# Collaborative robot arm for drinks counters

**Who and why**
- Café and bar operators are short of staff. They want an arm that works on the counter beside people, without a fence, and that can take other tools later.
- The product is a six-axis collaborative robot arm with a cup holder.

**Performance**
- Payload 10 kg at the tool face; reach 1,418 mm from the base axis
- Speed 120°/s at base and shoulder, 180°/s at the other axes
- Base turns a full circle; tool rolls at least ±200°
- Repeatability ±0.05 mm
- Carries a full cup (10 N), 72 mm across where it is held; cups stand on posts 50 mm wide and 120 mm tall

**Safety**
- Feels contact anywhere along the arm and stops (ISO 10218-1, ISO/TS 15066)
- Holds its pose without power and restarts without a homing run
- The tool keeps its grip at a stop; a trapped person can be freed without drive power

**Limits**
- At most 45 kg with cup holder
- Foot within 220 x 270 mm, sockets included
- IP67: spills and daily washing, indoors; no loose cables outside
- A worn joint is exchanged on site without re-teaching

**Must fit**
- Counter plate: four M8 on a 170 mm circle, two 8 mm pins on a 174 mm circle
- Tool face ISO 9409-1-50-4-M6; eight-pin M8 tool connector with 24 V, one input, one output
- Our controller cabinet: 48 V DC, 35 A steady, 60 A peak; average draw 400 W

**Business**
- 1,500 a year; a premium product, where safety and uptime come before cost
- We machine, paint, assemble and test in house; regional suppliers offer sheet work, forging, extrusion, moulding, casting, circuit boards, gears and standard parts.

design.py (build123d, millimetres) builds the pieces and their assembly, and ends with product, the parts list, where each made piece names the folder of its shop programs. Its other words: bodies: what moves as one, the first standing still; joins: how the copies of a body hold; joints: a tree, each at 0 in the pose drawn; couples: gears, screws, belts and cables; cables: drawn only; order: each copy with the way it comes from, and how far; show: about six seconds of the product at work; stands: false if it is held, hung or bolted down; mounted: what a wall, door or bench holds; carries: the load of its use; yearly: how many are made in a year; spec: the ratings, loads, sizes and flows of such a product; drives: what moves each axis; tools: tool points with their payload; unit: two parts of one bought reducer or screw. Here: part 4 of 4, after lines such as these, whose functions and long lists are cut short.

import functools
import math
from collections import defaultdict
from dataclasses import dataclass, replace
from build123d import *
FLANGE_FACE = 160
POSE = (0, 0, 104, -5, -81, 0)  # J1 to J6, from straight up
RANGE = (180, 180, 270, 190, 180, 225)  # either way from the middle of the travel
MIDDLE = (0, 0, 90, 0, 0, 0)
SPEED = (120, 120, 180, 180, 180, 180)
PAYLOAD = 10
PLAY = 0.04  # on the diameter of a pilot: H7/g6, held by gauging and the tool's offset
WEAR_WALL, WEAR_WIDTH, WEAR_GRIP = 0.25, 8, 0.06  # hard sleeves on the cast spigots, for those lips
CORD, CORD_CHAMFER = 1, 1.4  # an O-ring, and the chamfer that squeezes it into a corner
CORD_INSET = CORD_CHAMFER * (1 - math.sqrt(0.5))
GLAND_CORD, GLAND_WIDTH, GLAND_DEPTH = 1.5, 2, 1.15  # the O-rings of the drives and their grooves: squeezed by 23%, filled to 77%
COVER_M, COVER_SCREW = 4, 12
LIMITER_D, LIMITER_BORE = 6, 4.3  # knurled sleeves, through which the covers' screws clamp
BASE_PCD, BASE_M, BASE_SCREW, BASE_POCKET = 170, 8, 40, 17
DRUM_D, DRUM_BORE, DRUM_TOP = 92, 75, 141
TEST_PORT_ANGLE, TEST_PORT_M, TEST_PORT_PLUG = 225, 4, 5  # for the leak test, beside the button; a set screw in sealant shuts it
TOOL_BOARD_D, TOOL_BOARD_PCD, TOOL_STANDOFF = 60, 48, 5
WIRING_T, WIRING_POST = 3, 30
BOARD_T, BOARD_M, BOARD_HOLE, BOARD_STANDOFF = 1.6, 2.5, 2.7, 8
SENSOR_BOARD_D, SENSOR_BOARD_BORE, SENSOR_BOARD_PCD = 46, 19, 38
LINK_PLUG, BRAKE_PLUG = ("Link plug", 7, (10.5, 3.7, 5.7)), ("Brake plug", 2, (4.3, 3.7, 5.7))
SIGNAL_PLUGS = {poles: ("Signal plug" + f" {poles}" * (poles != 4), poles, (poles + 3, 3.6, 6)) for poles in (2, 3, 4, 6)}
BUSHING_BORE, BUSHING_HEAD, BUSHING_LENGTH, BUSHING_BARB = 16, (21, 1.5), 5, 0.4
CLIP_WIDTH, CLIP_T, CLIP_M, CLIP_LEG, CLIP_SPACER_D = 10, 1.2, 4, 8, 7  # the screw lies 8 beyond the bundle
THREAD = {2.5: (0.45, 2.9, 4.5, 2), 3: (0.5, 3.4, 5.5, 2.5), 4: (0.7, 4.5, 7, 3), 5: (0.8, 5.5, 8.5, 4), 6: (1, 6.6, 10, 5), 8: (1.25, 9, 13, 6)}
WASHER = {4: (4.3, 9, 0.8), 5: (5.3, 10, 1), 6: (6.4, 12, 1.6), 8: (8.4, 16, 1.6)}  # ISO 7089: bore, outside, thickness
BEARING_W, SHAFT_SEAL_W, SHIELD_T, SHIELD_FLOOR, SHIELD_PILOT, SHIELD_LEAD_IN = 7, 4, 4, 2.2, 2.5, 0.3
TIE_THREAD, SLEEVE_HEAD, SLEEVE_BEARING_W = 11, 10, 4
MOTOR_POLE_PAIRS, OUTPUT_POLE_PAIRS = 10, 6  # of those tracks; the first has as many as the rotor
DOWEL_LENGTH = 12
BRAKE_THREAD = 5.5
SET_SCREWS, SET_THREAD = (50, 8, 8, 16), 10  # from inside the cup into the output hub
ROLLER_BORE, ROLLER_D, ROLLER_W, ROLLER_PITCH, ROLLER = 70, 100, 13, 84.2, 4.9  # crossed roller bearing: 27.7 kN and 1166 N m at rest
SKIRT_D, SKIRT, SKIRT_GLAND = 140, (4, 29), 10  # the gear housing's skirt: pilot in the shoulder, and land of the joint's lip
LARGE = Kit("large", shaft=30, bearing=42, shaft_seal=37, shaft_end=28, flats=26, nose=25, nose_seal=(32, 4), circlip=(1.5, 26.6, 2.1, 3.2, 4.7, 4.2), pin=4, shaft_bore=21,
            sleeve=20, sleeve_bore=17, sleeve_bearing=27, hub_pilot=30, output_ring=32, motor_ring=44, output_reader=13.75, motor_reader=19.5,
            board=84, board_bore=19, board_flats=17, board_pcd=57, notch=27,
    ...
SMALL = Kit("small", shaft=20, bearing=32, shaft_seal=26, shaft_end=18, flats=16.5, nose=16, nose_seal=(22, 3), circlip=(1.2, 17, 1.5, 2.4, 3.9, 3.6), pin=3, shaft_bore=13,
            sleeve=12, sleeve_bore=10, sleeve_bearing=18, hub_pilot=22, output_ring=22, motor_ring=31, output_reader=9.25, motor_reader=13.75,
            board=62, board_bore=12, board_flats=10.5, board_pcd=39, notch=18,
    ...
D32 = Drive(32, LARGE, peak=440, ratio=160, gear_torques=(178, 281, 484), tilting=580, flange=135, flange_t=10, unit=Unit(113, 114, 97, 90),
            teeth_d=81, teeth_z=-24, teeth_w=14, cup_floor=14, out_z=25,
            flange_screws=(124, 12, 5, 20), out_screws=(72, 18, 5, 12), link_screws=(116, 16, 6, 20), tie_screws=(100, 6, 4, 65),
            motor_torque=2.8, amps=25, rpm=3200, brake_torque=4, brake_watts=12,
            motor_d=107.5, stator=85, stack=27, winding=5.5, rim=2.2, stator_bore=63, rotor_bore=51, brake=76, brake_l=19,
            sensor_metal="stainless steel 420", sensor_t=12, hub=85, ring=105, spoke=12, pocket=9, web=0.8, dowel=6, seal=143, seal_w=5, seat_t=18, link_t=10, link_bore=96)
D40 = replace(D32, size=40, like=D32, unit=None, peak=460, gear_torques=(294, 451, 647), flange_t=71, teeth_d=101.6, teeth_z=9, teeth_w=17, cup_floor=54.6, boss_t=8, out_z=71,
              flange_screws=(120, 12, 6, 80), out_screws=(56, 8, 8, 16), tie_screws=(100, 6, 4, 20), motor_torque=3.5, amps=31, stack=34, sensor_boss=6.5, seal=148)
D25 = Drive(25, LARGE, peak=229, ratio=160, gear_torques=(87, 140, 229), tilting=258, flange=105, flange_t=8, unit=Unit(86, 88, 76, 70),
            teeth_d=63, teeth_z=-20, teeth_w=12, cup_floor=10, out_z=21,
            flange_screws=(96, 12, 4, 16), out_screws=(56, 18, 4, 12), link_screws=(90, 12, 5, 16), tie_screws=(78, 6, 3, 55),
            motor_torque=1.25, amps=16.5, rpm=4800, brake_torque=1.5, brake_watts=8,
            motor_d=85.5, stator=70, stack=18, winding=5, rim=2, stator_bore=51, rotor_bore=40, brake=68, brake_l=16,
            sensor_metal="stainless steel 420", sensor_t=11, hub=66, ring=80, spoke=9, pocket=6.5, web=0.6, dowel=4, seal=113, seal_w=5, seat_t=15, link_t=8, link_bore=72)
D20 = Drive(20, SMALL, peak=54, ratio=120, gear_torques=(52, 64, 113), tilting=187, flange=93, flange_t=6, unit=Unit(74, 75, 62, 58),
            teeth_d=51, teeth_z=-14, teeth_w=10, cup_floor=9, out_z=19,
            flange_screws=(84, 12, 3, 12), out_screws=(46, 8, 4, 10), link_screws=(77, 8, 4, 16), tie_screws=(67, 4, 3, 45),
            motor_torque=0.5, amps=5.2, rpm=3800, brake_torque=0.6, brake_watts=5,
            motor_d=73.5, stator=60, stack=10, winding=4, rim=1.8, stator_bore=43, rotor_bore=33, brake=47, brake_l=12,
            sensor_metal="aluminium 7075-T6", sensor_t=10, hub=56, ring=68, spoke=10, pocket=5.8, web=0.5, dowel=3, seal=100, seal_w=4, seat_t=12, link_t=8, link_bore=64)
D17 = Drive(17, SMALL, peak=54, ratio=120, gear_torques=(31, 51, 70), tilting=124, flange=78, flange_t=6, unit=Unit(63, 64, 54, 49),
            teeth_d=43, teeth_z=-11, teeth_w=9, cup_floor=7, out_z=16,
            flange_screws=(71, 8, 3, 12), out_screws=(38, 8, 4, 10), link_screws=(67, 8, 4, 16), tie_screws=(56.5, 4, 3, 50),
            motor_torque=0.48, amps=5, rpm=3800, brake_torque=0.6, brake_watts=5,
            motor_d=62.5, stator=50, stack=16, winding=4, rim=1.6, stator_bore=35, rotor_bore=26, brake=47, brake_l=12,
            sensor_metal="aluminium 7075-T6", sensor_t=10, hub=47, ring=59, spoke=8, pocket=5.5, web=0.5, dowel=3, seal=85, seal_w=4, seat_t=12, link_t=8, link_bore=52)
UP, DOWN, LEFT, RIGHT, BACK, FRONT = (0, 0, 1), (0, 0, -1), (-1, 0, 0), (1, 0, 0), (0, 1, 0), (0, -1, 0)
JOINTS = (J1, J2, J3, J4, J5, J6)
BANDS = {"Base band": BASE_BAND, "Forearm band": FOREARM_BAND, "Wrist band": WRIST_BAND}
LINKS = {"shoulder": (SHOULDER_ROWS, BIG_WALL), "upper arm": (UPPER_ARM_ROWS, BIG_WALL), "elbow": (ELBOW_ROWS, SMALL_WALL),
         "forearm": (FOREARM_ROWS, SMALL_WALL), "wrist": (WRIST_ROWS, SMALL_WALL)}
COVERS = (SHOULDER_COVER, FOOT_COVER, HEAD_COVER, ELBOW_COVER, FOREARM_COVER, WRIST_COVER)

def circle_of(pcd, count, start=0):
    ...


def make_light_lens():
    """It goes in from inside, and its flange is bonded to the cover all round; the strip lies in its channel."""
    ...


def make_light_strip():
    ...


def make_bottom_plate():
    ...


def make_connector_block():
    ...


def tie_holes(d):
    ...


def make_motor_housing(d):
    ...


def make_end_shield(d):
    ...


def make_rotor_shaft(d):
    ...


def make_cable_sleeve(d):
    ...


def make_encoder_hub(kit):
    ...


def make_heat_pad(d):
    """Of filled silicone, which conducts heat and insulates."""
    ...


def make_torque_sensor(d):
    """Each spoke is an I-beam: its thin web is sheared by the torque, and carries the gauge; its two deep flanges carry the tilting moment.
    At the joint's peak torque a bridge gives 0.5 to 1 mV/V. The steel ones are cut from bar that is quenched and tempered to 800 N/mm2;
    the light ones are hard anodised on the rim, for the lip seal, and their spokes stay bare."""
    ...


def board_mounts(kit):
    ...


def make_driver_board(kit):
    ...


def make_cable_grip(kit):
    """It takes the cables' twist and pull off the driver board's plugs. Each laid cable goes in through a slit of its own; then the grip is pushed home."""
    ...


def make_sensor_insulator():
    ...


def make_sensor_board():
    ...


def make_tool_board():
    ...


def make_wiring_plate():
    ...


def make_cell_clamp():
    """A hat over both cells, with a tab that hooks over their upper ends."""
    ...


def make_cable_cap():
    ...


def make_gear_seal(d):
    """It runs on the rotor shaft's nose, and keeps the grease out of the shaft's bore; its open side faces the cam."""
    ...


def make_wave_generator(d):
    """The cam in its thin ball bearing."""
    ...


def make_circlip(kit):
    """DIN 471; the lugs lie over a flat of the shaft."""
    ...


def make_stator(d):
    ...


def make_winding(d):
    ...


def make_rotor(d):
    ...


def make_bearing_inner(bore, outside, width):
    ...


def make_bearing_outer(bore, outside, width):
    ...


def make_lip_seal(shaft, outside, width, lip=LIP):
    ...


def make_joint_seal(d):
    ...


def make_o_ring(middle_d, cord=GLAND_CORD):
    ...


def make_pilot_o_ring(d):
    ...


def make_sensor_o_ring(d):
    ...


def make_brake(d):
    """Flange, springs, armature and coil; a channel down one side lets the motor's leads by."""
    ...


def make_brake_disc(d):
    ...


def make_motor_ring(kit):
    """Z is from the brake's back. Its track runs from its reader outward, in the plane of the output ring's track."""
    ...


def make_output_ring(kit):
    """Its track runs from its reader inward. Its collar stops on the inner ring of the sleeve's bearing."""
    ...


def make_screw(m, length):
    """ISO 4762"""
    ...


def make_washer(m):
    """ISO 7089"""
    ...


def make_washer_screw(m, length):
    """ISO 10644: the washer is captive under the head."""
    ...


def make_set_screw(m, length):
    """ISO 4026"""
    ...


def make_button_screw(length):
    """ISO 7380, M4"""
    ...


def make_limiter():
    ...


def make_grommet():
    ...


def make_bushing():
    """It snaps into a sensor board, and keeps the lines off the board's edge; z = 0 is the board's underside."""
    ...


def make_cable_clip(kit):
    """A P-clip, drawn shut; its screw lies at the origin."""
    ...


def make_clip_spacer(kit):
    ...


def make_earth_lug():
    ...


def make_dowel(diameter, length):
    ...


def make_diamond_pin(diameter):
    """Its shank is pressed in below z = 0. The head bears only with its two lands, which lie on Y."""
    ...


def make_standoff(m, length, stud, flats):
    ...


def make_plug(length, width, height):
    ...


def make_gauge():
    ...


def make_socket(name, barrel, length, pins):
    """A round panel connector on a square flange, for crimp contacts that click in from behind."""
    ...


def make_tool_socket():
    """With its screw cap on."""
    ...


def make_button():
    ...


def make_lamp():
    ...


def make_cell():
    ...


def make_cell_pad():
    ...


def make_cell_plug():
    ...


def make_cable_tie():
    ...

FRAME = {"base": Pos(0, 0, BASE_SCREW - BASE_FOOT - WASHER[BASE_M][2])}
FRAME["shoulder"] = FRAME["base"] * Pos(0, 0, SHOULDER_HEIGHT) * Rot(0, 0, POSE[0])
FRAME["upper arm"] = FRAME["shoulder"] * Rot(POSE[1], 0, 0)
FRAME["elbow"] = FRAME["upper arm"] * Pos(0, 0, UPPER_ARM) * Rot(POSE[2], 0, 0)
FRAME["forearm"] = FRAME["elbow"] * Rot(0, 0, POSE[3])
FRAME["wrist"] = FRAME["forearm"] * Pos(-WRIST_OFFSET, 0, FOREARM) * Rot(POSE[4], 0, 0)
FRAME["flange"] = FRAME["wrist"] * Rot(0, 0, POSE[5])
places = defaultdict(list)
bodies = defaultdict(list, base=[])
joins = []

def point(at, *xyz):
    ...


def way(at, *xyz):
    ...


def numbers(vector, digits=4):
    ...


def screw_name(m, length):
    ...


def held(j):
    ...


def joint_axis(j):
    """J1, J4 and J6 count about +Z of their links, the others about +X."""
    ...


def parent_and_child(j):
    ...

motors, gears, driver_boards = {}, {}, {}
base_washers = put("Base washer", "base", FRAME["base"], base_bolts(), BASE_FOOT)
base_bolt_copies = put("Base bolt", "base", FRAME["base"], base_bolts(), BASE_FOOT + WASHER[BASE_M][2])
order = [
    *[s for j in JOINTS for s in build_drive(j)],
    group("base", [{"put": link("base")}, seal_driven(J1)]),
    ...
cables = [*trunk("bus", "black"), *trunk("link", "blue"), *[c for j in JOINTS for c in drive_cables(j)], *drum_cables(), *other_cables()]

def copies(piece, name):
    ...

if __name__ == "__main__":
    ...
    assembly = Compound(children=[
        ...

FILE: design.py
        *copies(make_wave_generator(D17), "Wave generator 17"),  # Wave generator 17
        *copies(make_gear_seal(D17), "Gear seal 17"),  # Gear seal 17
        *copies(make_motor_housing(D17), "Motor housing 17"),  # Motor housing 17
        *copies(make_pilot_o_ring(D17), "Pilot O-ring 17"),  # Pilot O-ring 17
        *copies(make_stator(D17), "Stator 17"),  # Stator 17
        *copies(make_winding(D17), "Winding 17"),  # Winding 17
        *copies(make_rotor_shaft(D17), "Rotor shaft 17"),  # Rotor shaft 17
        *copies(make_rotor(D17), "Rotor 17"),  # Rotor 17
        *copies(make_cable_sleeve(D17), "Cable sleeve 17"),  # Cable sleeve 17
        *copies(make_end_shield(D17), "End shield 17"),  # End shield 17
        *copies(make_brake_disc(D17), "Brake disc 17"),  # Brake disc 17
        *copies(make_brake(D17), "Brake 17"),  # Brake 17
        *copies(make_joint_seal(D17), "Joint seal 17"),  # Joint seal 17
        *copies(make_torque_sensor(D17), "Torque sensor 17"),  # Torque sensor 17
        *copies(make_heat_pad(D32), "Heat pad"),  # Heat pad
        *copies(make_lip_seal(LARGE.shaft, LARGE.shaft_seal, SHAFT_SEAL_W), "Shaft seal large"),  # Shaft seal large
        *copies(make_bearing_outer(LARGE.shaft, LARGE.bearing, BEARING_W), "Bearing outer ring large"),  # Bearing outer ring large
        *copies(make_bearing_inner(LARGE.shaft, LARGE.bearing, BEARING_W), "Bearing inner ring large"),  # Bearing inner ring large
        *copies(make_bearing_outer(LARGE.sleeve, LARGE.sleeve_bearing, SLEEVE_BEARING_W), "Sleeve bearing outer ring large"),  # Sleeve bearing outer ring large
        *copies(make_bearing_inner(LARGE.sleeve, LARGE.sleeve_bearing, SLEEVE_BEARING_W), "Sleeve bearing inner ring large"),  # Sleeve bearing inner ring large
        *copies(make_encoder_hub(LARGE), "Encoder hub large"),  # Encoder hub large
        *copies(make_motor_ring(LARGE), "Motor encoder ring large"),  # Motor encoder ring large
        *copies(make_output_ring(LARGE), "Output encoder ring large"),  # Output encoder ring large
        *copies(make_driver_board(LARGE), "Driver board large"),  # Driver board large
        *copies(make_plug(*LARGE.motor_plug), "Motor plug large"),  # Motor plug large
        *copies(make_plug(*LARGE.bus_plug), "Bus plug large"),  # Bus plug large
        *copies(make_cable_grip(LARGE), "Cable grip large"),  # Cable grip large
        *copies(make_cable_clip(LARGE), "Cable clip large"),  # Cable clip large
        *copies(make_clip_spacer(LARGE), "Clip spacer large"),  # Clip spacer large
        *copies(make_circlip(LARGE), "Circlip large"),  # Circlip large
        *copies(make_lip_seal(SMALL.shaft, SMALL.shaft_seal, SHAFT_SEAL_W), "Shaft seal small"),  # Shaft seal small
        *copies(make_bearing_outer(SMALL.shaft, SMALL.bearing, BEARING_W), "Bearing outer ring small"),  # Bearing outer ring small
        *copies(make_bearing_inner(SMALL.shaft, SMALL.bearing, BEARING_W), "Bearing inner ring small"),  # Bearing inner ring small
        *copies(make_bearing_outer(SMALL.sleeve, SMALL.sleeve_bearing, SLEEVE_BEARING_W), "Sleeve bearing outer ring small"),  # Sleeve bearing outer ring small
        *copies(make_bearing_inner(SMALL.sleeve, SMALL.sleeve_bearing, SLEEVE_BEARING_W), "Sleeve bearing inner ring small"),  # Sleeve bearing inner ring small
        *copies(make_encoder_hub(SMALL), "Encoder hub small"),  # Encoder hub small
        *copies(make_motor_ring(SMALL), "Motor encoder ring small"),  # Motor encoder ring small
        *copies(make_output_ring(SMALL), "Output encoder ring small"),  # Output encoder ring small
        *copies(make_driver_board(SMALL), "Driver board small"),  # Driver board small
        *copies(make_plug(*SMALL.motor_plug), "Motor plug small"),  # Motor plug small
        *copies(make_plug(*SMALL.bus_plug), "Bus plug small"),  # Bus plug small
        *copies(make_cable_grip(SMALL), "Cable grip small"),  # Cable grip small
        *copies(make_cable_clip(SMALL), "Cable clip small"),  # Cable clip small
        *copies(make_clip_spacer(SMALL), "Clip spacer small"),  # Clip spacer small
        *copies(make_circlip(SMALL), "Circlip small"),  # Circlip small
        *copies(make_washer(BASE_M), "Base washer"),  # Base washer
        *copies(make_screw(BASE_M, BASE_SCREW), "Base bolt"),  # Base bolt
        *copies(make_standoff(BOARD_M, BOARD_STANDOFF, 4, 4.5), "Board standoff"),  # Board standoff
        *copies(make_plug(*LINK_PLUG[2]), "Link plug"),  # Link plug
        *copies(make_plug(*BRAKE_PLUG[2]), "Brake plug"),  # Brake plug
        *copies(make_plug(*SIGNAL_PLUGS[4][2]), "Signal plug"),  # Signal plug
        *copies(make_plug(*SIGNAL_PLUGS[2][2]), "Signal plug 2"),  # Signal plug 2
        *copies(make_plug(*SIGNAL_PLUGS[3][2]), "Signal plug 3"),  # Signal plug 3
        *copies(make_plug(*SIGNAL_PLUGS[6][2]), "Signal plug 6"),  # Signal plug 6
        *copies(make_gauge(), "Strain gauge"),  # Strain gauge
        *copies(make_sensor_insulator(), "Sensor insulator"),  # Sensor insulator
        *copies(make_sensor_board(), "Sensor board"),  # Sensor board
        *copies(make_bushing(), "Bushing"),  # Bushing
        *copies(make_sensor_o_ring(D17), "Sensor O-ring"),  # Sensor O-ring
        *copies(make_sensor_o_ring(D20), "Sensor O-ring 20"),  # Sensor O-ring 20
        *copies(make_bottom_plate(), "Bottom plate"),  # Bottom plate
        *copies(make_earth_lug(), "Earth lug"),  # Earth lug
        *copies(make_connector_block(), "Connector block"),  # Connector block
        *copies(make_socket("Power socket", 22, 20, 6), "Power socket"),  # Power socket
        *copies(make_socket("Signal socket", 17, 16, 8), "Signal socket"),  # Signal socket
        *copies(make_tool_socket(), "Tool socket"),  # Tool socket
        *copies(make_button(), "Wrist button"),  # Wrist button
        *copies(make_lamp(), "Tool lamp"),  # Tool lamp
        *copies(make_set_screw(TEST_PORT_M, TEST_PORT_PLUG), "Test port screw"),  # Test port screw
        *copies(make_tool_board(), "Tool board"),  # Tool board
        *copies(make_o_ring(DRUM_BORE - PLAY + 2 * CORD_INSET, CORD), "Flange O-ring"),  # Flange O-ring
        *copies(make_standoff(BOARD_M, TOOL_STANDOFF, 4, 4.5), "Tool board standoff"),  # Tool board standoff
        *copies(make_wiring_plate(), "Wiring plate"),  # Wiring plate
        *copies(make_cell_plug(), "Cell plug"),  # Cell plug
        *copies(make_cable_tie(), "Cable tie"),  # Cable tie
        *copies(make_cell(), "Backup cell"),  # Backup cell
        *copies(make_cell_clamp(), "Cell clamp"),  # Cell clamp
        *copies(make_cell_pad(), "Cell pad"),  # Cell pad
        *copies(make_grommet(), "Grommet"),  # Grommet
        *copies(make_standoff(4, WIRING_POST, 8, 7), "Plate standoff"),  # Plate standoff
        *copies(make_cable_cap(), "Cable cap"),  # Cable cap
        *copies(make_limiter(), "Limiter"),  # Limiter
        *copies(make_light_lens(), "Light lens"),  # Light lens
        *copies(make_light_strip(), "Light strip"),  # Light strip
        *copies(make_button_screw(10), "Button screw M4x10"),  # Button screw M4x10
        *copies(make_diamond_pin(3), "Diamond pin 3"),  # Diamond pin 3
        *copies(make_diamond_pin(4), "Diamond pin 4"),  # Diamond pin 4
        *copies(make_dowel(3, DOWEL_LENGTH), "Dowel 3"),  # Dowel 3
        *copies(make_dowel(4, DOWEL_LENGTH), "Dowel 4"),  # Dowel 4
        *copies(make_dowel(6, DOWEL_LENGTH), "Dowel 6"),  # Dowel 6
        *copies(make_screw(2.5, 5), "Screw M2.5x5"),  # Screw M2.5x5
        *copies(make_screw(2.5, 6), "Screw M2.5x6"),  # Screw M2.5x6
        *copies(make_screw(3, 5), "Screw M3x5"),  # Screw M3x5
        *copies(make_screw(3, 8), "Screw M3x8"),  # Screw M3x8
        *copies(make_screw(3, 10), "Screw M3x10"),  # Screw M3x10
        *copies(make_screw(3, 12), "Screw M3x12"),  # Screw M3x12
        *copies(make_screw(3, 45), "Screw M3x45"),  # Screw M3x45
        *copies(make_screw(3, 50), "Screw M3x50"),  # Screw M3x50
        *copies(make_screw(3, 55), "Screw M3x55"),  # Screw M3x55
        *copies(make_screw(4, 8), "Screw M4x8"),  # Screw M4x8
        *copies(make_screw(4, 10), "Screw M4x10"),  # Screw M4x10
        *copies(make_screw(4, 12), "Screw M4x12"),  # Screw M4x12
        *copies(make_screw(4, 16), "Screw M4x16"),  # Screw M4x16
        *copies(make_screw(4, 20), "Screw M4x20"),  # Screw M4x20
        *copies(make_screw(4, 30), "Screw M4x30"),  # Screw M4x30
        *copies(make_screw(4, 65), "Screw M4x65"),  # Screw M4x65
        *copies(make_screw(5, 12), "Screw M5x12"),  # Screw M5x12
        *copies(make_screw(5, 20), "Screw M5x20"),  # Screw M5x20
        *copies(make_screw(6, 16), "Screw M6x16"),  # Screw M6x16
        *copies(make_screw(6, 70), "Screw M6x70"),  # Screw M6x70
        *copies(make_screw(6, 80), "Screw M6x80"),  # Screw M6x80
        *copies(make_screw(8, 16), "Screw M8x16"),  # Screw M8x16
        *copies(make_washer_screw(4, 16), "Washer screw M4x16"),  # Washer screw M4x16
        *copies(make_washer_screw(4, 20), "Washer screw M4x20"),  # Washer screw M4x20
        *copies(make_washer_screw(5, 16), "Washer screw M5x16"),  # Washer screw M5x16
        *copies(make_washer_screw(6, 20), "Washer screw M6x20"),  # Washer screw M6x20
    ])


# ---------------------------------------------------------------- the product

WHITE, BLACK, GREEN, ANODISED = "#f1eee9 paint", "#1c1c1e paint", "#6db52b plastic", "black anodised"


def made(name, material, finish, **more):
    return {name: {"folder": name.lower().replace(" ", "_"), "material": material, "finish": finish, **more}}


def bought(name, sold_as, material, finish, grams, **more):
    return {name: {"bought": sold_as, "material": material, "finish": finish, "grams": grams, **more}}


def threads(spots, m, z0, z1, male=False, pitch=None):
    return [{"male": male, "d": m, "pitch": pitch or THREAD[m][0], "from": [x, y, z0], "to": [x, y, z1]} for x, y in spots]


def o_ring(name, bore, cord=GLAND_CORD):
    return bought(name, f"O-ring {bore:g} x {cord:g}, nbr", "rubber NBR", "black rubber", round(bore * cord ** 2 / 310, 2))


def washer_screw(m, length):
    return bought(f"Washer screw M{m}x{length}", f"socket cap screw with captive washer M{m} x {length}, ISO 10644, class 12.9", "alloy steel", "blackened steel",
                  round(m * m * length / 95, 1), threads=threads([(0, 0)], m, -WASHER[m][2], -length, True))


def drive_pieces(d, gear_grams, motor_grams):
    n, k, torques = d.size, d.kit, "{} N m rated, {} mean, {} peak".format(*d.gear_torques)
    motor = f"frameless torque motor {d.stator} x {d.stack}, bore {d.rotor_bore}, 48 V, {d.motor_torque} N m, {d.amps} A, {d.rpm} rpm"
    if d.unit:
        gear = inner_seal = f"strain wave reducer, high-torque hollow cup unit {n} with crossed roller output bearing and inner lip seal, {d.ratio} to 1, {torques}, {d.tilting} N m tilting"
        in_case = {"threads": threads(tie_holes(d), d.tie_screws[2], d.gear_back, d.gear_back + TIE_THREAD)}
        in_output = {"threads": threads(circle_of(*d.out_screws[:2]), d.out_screws[2], d.out_z, d.cup_floor + 2)}
    else:
        gear = f"strain wave reducer, high-torque cup component set {n}-{d.ratio}, {d.flange} x {d.teeth_w}, hollow cam, boss drilled for M{SET_SCREWS[2]}, {torques}"
        inner_seal, in_case, in_output = "rotary shaft seal {} x {} x {}, nbr".format(k.nose, *k.nose_seal), {}, {}
    return {
        **bought(f"Circular spline {n}", gear, "alloy steel", "grey steel", gear_grams[0], **in_case),
        **bought(f"Flexspline {n}", gear, "alloy steel", "bright steel", gear_grams[1], **in_output),
        **bought(f"Wave generator {n}", gear, "bearing steel", "bright steel", gear_grams[2]),
        **bought(f"Gear seal {n}", inner_seal, "rubber NBR", "black rubber", round(k.nose / 16, 1)),
        **bought(f"Joint seal {n}", f"rotary shaft seal {d.flange if d.unit else SKIRT_D} x {d.seal} x {d.seal_w}, low friction, nbr", "rubber NBR", "black rubber", round(d.flange / 12)),
        **(o_ring(f"Pilot O-ring {n}", d.unit.motor_pilot - 2 * GLAND_CORD) if d.unit else {}),
        **bought(f"Stator {n}", motor, "laminated silicon steel", "steel", motor_grams[0]),
        **bought(f"Winding {n}", motor, "copper, potted", "copper", motor_grams[1]),
        **bought(f"Rotor {n}", motor, "steel ring with neodymium magnets", "nickel", motor_grams[2]),
        **made(f"Motor housing {n}", "aluminium 6061-T6", "aluminium"),
        **made(f"Rotor shaft {n}", "alloy steel 42CrMo4", "steel"),
        **made(f"Cable sleeve {n}", "aluminium 6061-T6", "aluminium"),
        **made(f"Torque sensor {n}", d.sensor_metal, d.sensor_metal.rsplit(" ", 1)[0])}


def frame_pieces(d, brake_grams):
    """What a size has for itself and for the one that is like it."""
    n, k = d.size, d.kit
    brake = f"spring-applied brake, slim hollow type, {d.brake_torque} N m, 24 V {d.brake_watts} W, bore {k.shaft_end}, flange {d.motor_d}"
    pieces = {
        **bought(f"Brake {n}", brake, "mild steel S235", "zinc steel", brake_grams[0], threads=threads(board_mounts(k), BOARD_M, d.brake_back, d.brake_back + BRAKE_THREAD)),
        **bought(f"Brake disc {n}", brake, "steel with linings", "black linings", brake_grams[1]),
        **made(f"End shield {n}", "aluminium 6061-T6", "aluminium")}
    if d.washer:
        pieces |= washer_screw(*d.link_screws[2:])
        pieces |= bought(f"Wear sleeve {n}", f"thin-wall shaft wear sleeve {d.flange} x {WEAR_WIDTH}, stainless, hardened and plunge ground", "stainless steel 420", "ground steel", round(d.flange / 20))
    return pieces


def kit_pieces(k, bearing_grams, support_grams, amps):
    bearing = f"thin section bearing {k.shaft} x {k.bearing} x {BEARING_W}, radial, sealed"
    support = f"thin section bearing {k.sleeve} x {k.sleeve_bearing} x {SLEEVE_BEARING_W}, radial, sealed"
    return {
        **bought(f"Bearing outer ring {k.name}", bearing, "bearing steel", "ground steel", bearing_grams[0]),
        **bought(f"Bearing inner ring {k.name}", bearing, "bearing steel", "ground steel", bearing_grams[1]),
        **bought(f"Sleeve bearing outer ring {k.name}", support, "bearing steel", "ground steel", support_grams[0]),
        **bought(f"Sleeve bearing inner ring {k.name}", support, "bearing steel", "ground steel", support_grams[1]),
        **bought(f"Shaft seal {k.name}", f"rotary shaft seal {k.shaft} x {k.shaft_seal} x {SHAFT_SEAL_W}, nbr", "rubber NBR", "black rubber", 2),
        **bought(f"Motor encoder ring {k.name}", f"magnetic encoder ring {k.motor_ring}, axial track of {MOTOR_POLE_PAIRS} pole pairs, bore {k.output_ring + 2}", "steel",
                 "black magnetic rim on steel", round(k.motor_ring ** 2 / 85)),
        **bought(f"Output encoder ring {k.name}", f"magnetic encoder ring {k.output_ring}, axial track of {OUTPUT_POLE_PAIRS} pole pairs, bore {k.sleeve}", "steel",
                 "black magnetic rim on steel", round(k.output_ring ** 2 / 125)),
        **bought(f"Bus plug {k.name}", f"keyed power plug with crimp contacts in its board header, 2 poles, {amps[0]} A", "pa66", "yellow plastic", amps[0] / 8),
        **bought(f"Motor plug {k.name}", f"keyed motor plug in its board header, 3 poles, {amps[1]} A", "pa66", "black plastic", amps[1] / 5),
        **bought(f"Circlip {k.name}", f"shaft circlip DIN 471 {k.shaft_end} x {k.circlip[0]}, groove {k.circlip[1]} x {k.circlip[0] + 0.1:g}", "spring steel", "blackened steel",
                 round(k.shaft_end * k.circlip[0] * k.circlip[3] / 50, 1), flexible=True),
        **bought(f"Cable clip {k.name}", f"nylon P-clip {k.clip[0]} mm, {CLIP_WIDTH} wide, M{CLIP_M}, black", "pa6", "black plastic", round(0.085 * k.clip[0], 1), flexible=True),
        **bought(f"Clip spacer {k.name}", f"round spacer for M{CLIP_M}, {LIMITER_BORE} x {CLIP_SPACER_D} x {k.clip[1]}, brass", "brass", "brass", round(0.2 * k.clip[1], 1)),
        **washer_screw(CLIP_M, k.clip[2]),
        **made(f"Encoder hub {k.name}", "aluminium 6061-T6", "aluminium"),
        **made(f"Cable grip {k.name}", "silicone", "black rubber"),
        **made(f"Driver board {k.name}", "FR4", "green")}


def standoff(name, m, length, stud, grams):
    return bought(name, f"male-female hexagon standoff M{m} x {length} + {stud}, brass", "brass", "brass", grams,
                  threads=threads([(0, 0)], m, 0, -stud, True) + threads([(0, 0)], m, length, length - min(2 * m, length - 0.8)))


def panel_part(name, sold_as, material, finish, grams, m, pitch, tail):
    return bought(name, sold_as, material, finish, grams, threads=threads([(0, 0)], m, 0, -tail, True, pitch))


def rotor_ratio(j):
    """The motor turns against the output."""
    return -j.drive.ratio * round(joint_axis(j).dot(way(held(j), *UP))) * (1 if parent_and_child(j)[0] == j.holder else -1)


def motion(seconds, *angles):
    return {"move": {j.name: a for j, a in zip(JOINTS, angles)}, "seconds": seconds}

product = {
    "name": "Six-axis collaborative robot arm, 10 kg, 1418 mm, with cup holder",
    "yearly": 1500,
    "pieces": {
        **made("Base", "aluminium A356", BLACK),
        **{name: piece for link_name in LINKS for name, piece in made(link_name.capitalize(), "aluminium A356", WHITE).items()},
        **{name: piece for c in COVERS for name, piece in made(f"{c.name} cover", "PC-ABS", "#f1eee9 plastic").items()},
        **{name: piece for c in (*[c.name for c in COVERS], "Bottom", "Block") for name, piece in made(f"{c} gasket", "foam", "black foam").items()},
        **{name: piece for band in BANDS for name, piece in made(band, "ABS", GREEN).items()},
        **made("Light lens", "PC", "#9fe8c8 plastic"),
        **made("Bottom plate", "stainless steel 304", "stainless steel"),
        **made("Connector block", "aluminium 6061-T6", BLACK),
        **made("Flange drum", "aluminium 6061-T6", ANODISED),
        **made("Tool flange", "aluminium 7075-T6", ANODISED),
        **made("Cup fork", "acetal (POM)", "#ece6dc plastic"),
        **made("Fork foot", "aluminium 6061-T6", ANODISED),
        **made("Wiring plate", "steel DC01", "zinc steel"),
        **made("Cell clamp", "steel DC01", "zinc steel"),
        **made("Cable cap", "ABS", "black plastic"),
        **made("Sensor insulator", "PET", "white plastic"),
        **made("Sensor board", "FR4", "green"),
        **made("Tool board", "FR4", "green"),
        **made("Heat sink 32", "aluminium 6061-T6", "aluminium"),
        **made("Heat pad", "silicone", "grey rubber"),
        **made("Gear housing", "aluminium 6061-T6", "aluminium"),
        **made("Bearing cap", "aluminium 6061-T6", "aluminium"),
        **made("Output hub", "alloy steel 42CrMo4", "steel"),
        **{name: piece for ring, grams in (("outer", 200), ("inner", 150))
           for name, piece in bought(f"Output bearing {ring} ring", f"crossed roller bearing {ROLLER_BORE} x {ROLLER_D} x {ROLLER_W}, split outer ring", "bearing steel", "ground steel", grams).items()},
        **drive_pieces(D40, (850, 340, 510), (431, 185, 268)),
        **drive_pieces(D32, (1800, 950, 400), (342, 185, 219)),
        **drive_pieces(D25, (880, 450, 170), (161, 110, 113)),
        **drive_pieces(D20, (560, 290, 90), (76, 58, 55)),
        **drive_pieces(D17, (420, 200, 55), (79, 46, 54)),
        **frame_pieces(D32, (590, 40)),
        **frame_pieces(D25, (340, 28)),
        **frame_pieces(D20, (155, 11)),
        **frame_pieces(D17, (135, 11)),
        **kit_pieces(LARGE, (14, 11), (3.4, 2.5), (60, 40)),
        **kit_pieces(SMALL, (10, 8), (1.8, 1.3), (30, 10)),
        **o_ring("Sensor O-ring", 73),
        **o_ring("Sensor O-ring 20", 88),
        **o_ring("Spline O-ring", 105),
        **o_ring("Neck O-ring", 106),
        **o_ring("Skirt O-ring", 140),
        **o_ring("Flange O-ring", 75, CORD),
        **bought("Bushing", f"nylon snap bushing for a {SENSOR_BOARD_BORE} mm hole, bore {BUSHING_BORE}, {BOARD_T} mm panel", "pa66", "black plastic", 0.6, flexible=True),
        **{name: piece for plug, poles, _ in SIGNAL_PLUGS.values()
           for name, piece in bought(plug, f"latching signal plug in its board header, {poles} poles, 1 mm pitch", "pa66", "white plastic", round(0.08 * poles, 2)).items()},
        **{name: piece for plug, poles, _ in (LINK_PLUG, BRAKE_PLUG)
           for name, piece in bought(plug, f"keyed signal plug in its board header, {poles} poles, 1.25 mm pitch, 125 V, 1 A a pole", "pa66", "#d9cba8 plastic", round(0.08 * poles, 2)).items()},
        **bought("Strain gauge", "foil strain gauge for shear, half bridge, 1000 ohm, 4 x 3, matched to the expansion of its metal", "polyimide foil", "#c8862a plastic", 0.02),
        **bought("Light strip", "flexible LED strip 12 V 1 W", "polyimide film", "white plastic", 2),
        **bought("Backup cell", "lithium primary cell CR17450, 3 V, with leads", "steel", "#14603f plastic", 23),
        **bought("Limiter", "knurled compression limiter for M4, 4.3 x 6 x 3.5, brass", "brass", "brass", 0.4),
        **bought("Grommet", "rubber grommet for a 20 mm hole, 20 x 15, 3 mm panel", "rubber", "black rubber", 2.2, flexible=True),
        **bought("Earth lug", "bare ring terminal 2.5 mm2, M4", "copper, tinned", "tin", 1.2),
        **bought("Cell pad", "self-adhesive foam pad 30 x 30 x 3", "foam", "black foam", 0.4),
        **bought("Cell plug", "keyed wire-to-wire plug pair, 2 poles", "pa66", "black plastic", 1),
        **bought("Cable tie", "cable tie 2.5 x 100", "nylon", "white plastic", 0.2, flexible=True),
        **bought("Power socket", "sealed circular power connector, 6 poles, 60 V, 30 A a pole, square flange 26 with its seal", "brass, nickel plated", "nickel", 55),
        **bought("Signal socket", "sealed circular signal connector, 8 poles, 60 V, square flange 23 with its seal", "brass, nickel plated", "nickel", 30),
        **panel_part("Tool socket", "sealed circular connector M8, 8 poles, with screw cap, M12 panel thread", "brass, nickel plated", "nickel", 16, 12, 1, 9),
        **panel_part("Wrist button", "sealed push button 24 V, M12 panel thread", "pa66", "black plastic", 6, 12, 1, 9),
        **panel_part("Tool lamp", "sealed panel LED lamp 24 V, M6 panel thread", "pc", "orange plastic", 1, 6, 0.75, 9),
        **standoff("Board standoff", BOARD_M, BOARD_STANDOFF, 4, 1.4),
        **standoff("Tool board standoff", BOARD_M, TOOL_STANDOFF, 4, 0.9),
        **standoff("Plate standoff", 4, WIRING_POST, 8, 14),
        **{name: piece for d in (SMALL.pin, LARGE.pin)
           for name, piece in bought(f"Diamond pin {d}", f"diamond locating pin {d} x {DOWEL_LENGTH}, press-fit shank m6, relieved head g6, hardened", "tool steel", "ground steel", round(d * d / 16, 1)).items()},
        **{f"Dowel {d}": {"bought": f"ISO2338 {d}x{DOWEL_LENGTH}"} for d in (3, 4, 6)},
        **{name: {"bought": f"ISO4762 {name.split()[1]}", "finish": "zinc steel" if name == screw_name(COVER_M, COVER_SCREW) else "blackened steel"}
           for name in places if name.startswith("Screw")},
        "Base bolt": {"bought": f"ISO4762 M{BASE_M}x{BASE_SCREW}", "finish": "zinc steel"},
        "Base washer": {"bought": f"ISO7089 M{BASE_M}", "finish": "zinc steel"},
        "Test port screw": {"bought": f"ISO4026 M{TEST_PORT_M}x{TEST_PORT_PLUG}", "finish": "stainless steel"},
        "Button screw M4x10": {"bought": "ISO7380 M4x10"},
    },
    "bodies": dict(bodies),
    "joins": joins,
    # No axis has a stop: the controller keeps the ranges, and keeps the folded wrist off the upper arm.
    "joints": [
        *[{"name": j.name, "type": "hinge", "on": parent_and_child(j)[0], "moves": parent_and_child(j)[1], "at": numbers(held(j).position), "axis": numbers(joint_axis(j), 6),
           "range": [middle - reach - pose, middle + reach - pose]} for j, middle, reach, pose in zip(JOINTS, MIDDLE, RANGE, POSE)],
        *[{"name": f"{j.name} rotor", "type": "hinge", "on": j.holder, "moves": f"{j.name} rotor", "at": numbers(held(j).position), "axis": numbers(way(held(j), *UP), 6)} for j in JOINTS]],
    "couples": [{"follows": f"{j.name} rotor", "drive": j.name, "ratio": rotor_ratio(j), "between": gears[j.name], "unit": True} for j in JOINTS],
    # "rated" is the most that motor and gear give all day. The level, stretched arm with its payload takes 288 N m at J2, within the 294 for that gear's rated life,
    # and tilts J4's bearing with 83 N m and J1's with 290.
    "drives": [{"joint": j.name, "by": motors[j.name], "rated": j.drive.rated, "peak": j.drive.peak, "speed": speed, "brake": True} for j, speed in zip(JOINTS, SPEED)],
    "tools": [{"on": "Tool flange-1", "at": numbers(point(FRAME["flange"], 0, 0, FLANGE_FACE)), "payload_kg": PAYLOAD}],
    "cables": cables,
    "order": order,
    "show": [motion(1.3, -95, 30, 12, 5, 25, 0), motion(0.4, -95, 22, 8, 5, 37, 0), motion(2.4, 90, 35, -20, 5, 52, 0), motion(0.4, 90, 42, -17, 5, 42, 0),
             motion(0.5, 90, 22, 12, 5, 33, 0), motion(0.8, 45, 5, -10, 55, 20, 90), motion(0.8, 0, 0, 0, 0, 0, 0)],
    "carries": [{"on": ["Cup fork-1"], "newtons": 10}],  # a full cup
    "stands": False,
    "mounted": ["Base-1", *base_bolt_copies],
    "spec": {"grams": 40000 + 170,  # the arm and the cup holder
             "volts": 48, "watts": 400, "ip": 67, "mates": [["Tool flange-1", "PCD 50"], ["Base-1", "PCD 170"]],
             "loads": [{"on": "Tool flange-1", "newtons": round(9.81 * PAYLOAD), "way": DOWN, "at": numbers(point(FRAME["flange"], 0, 0, FLANGE_FACE))}]},
}
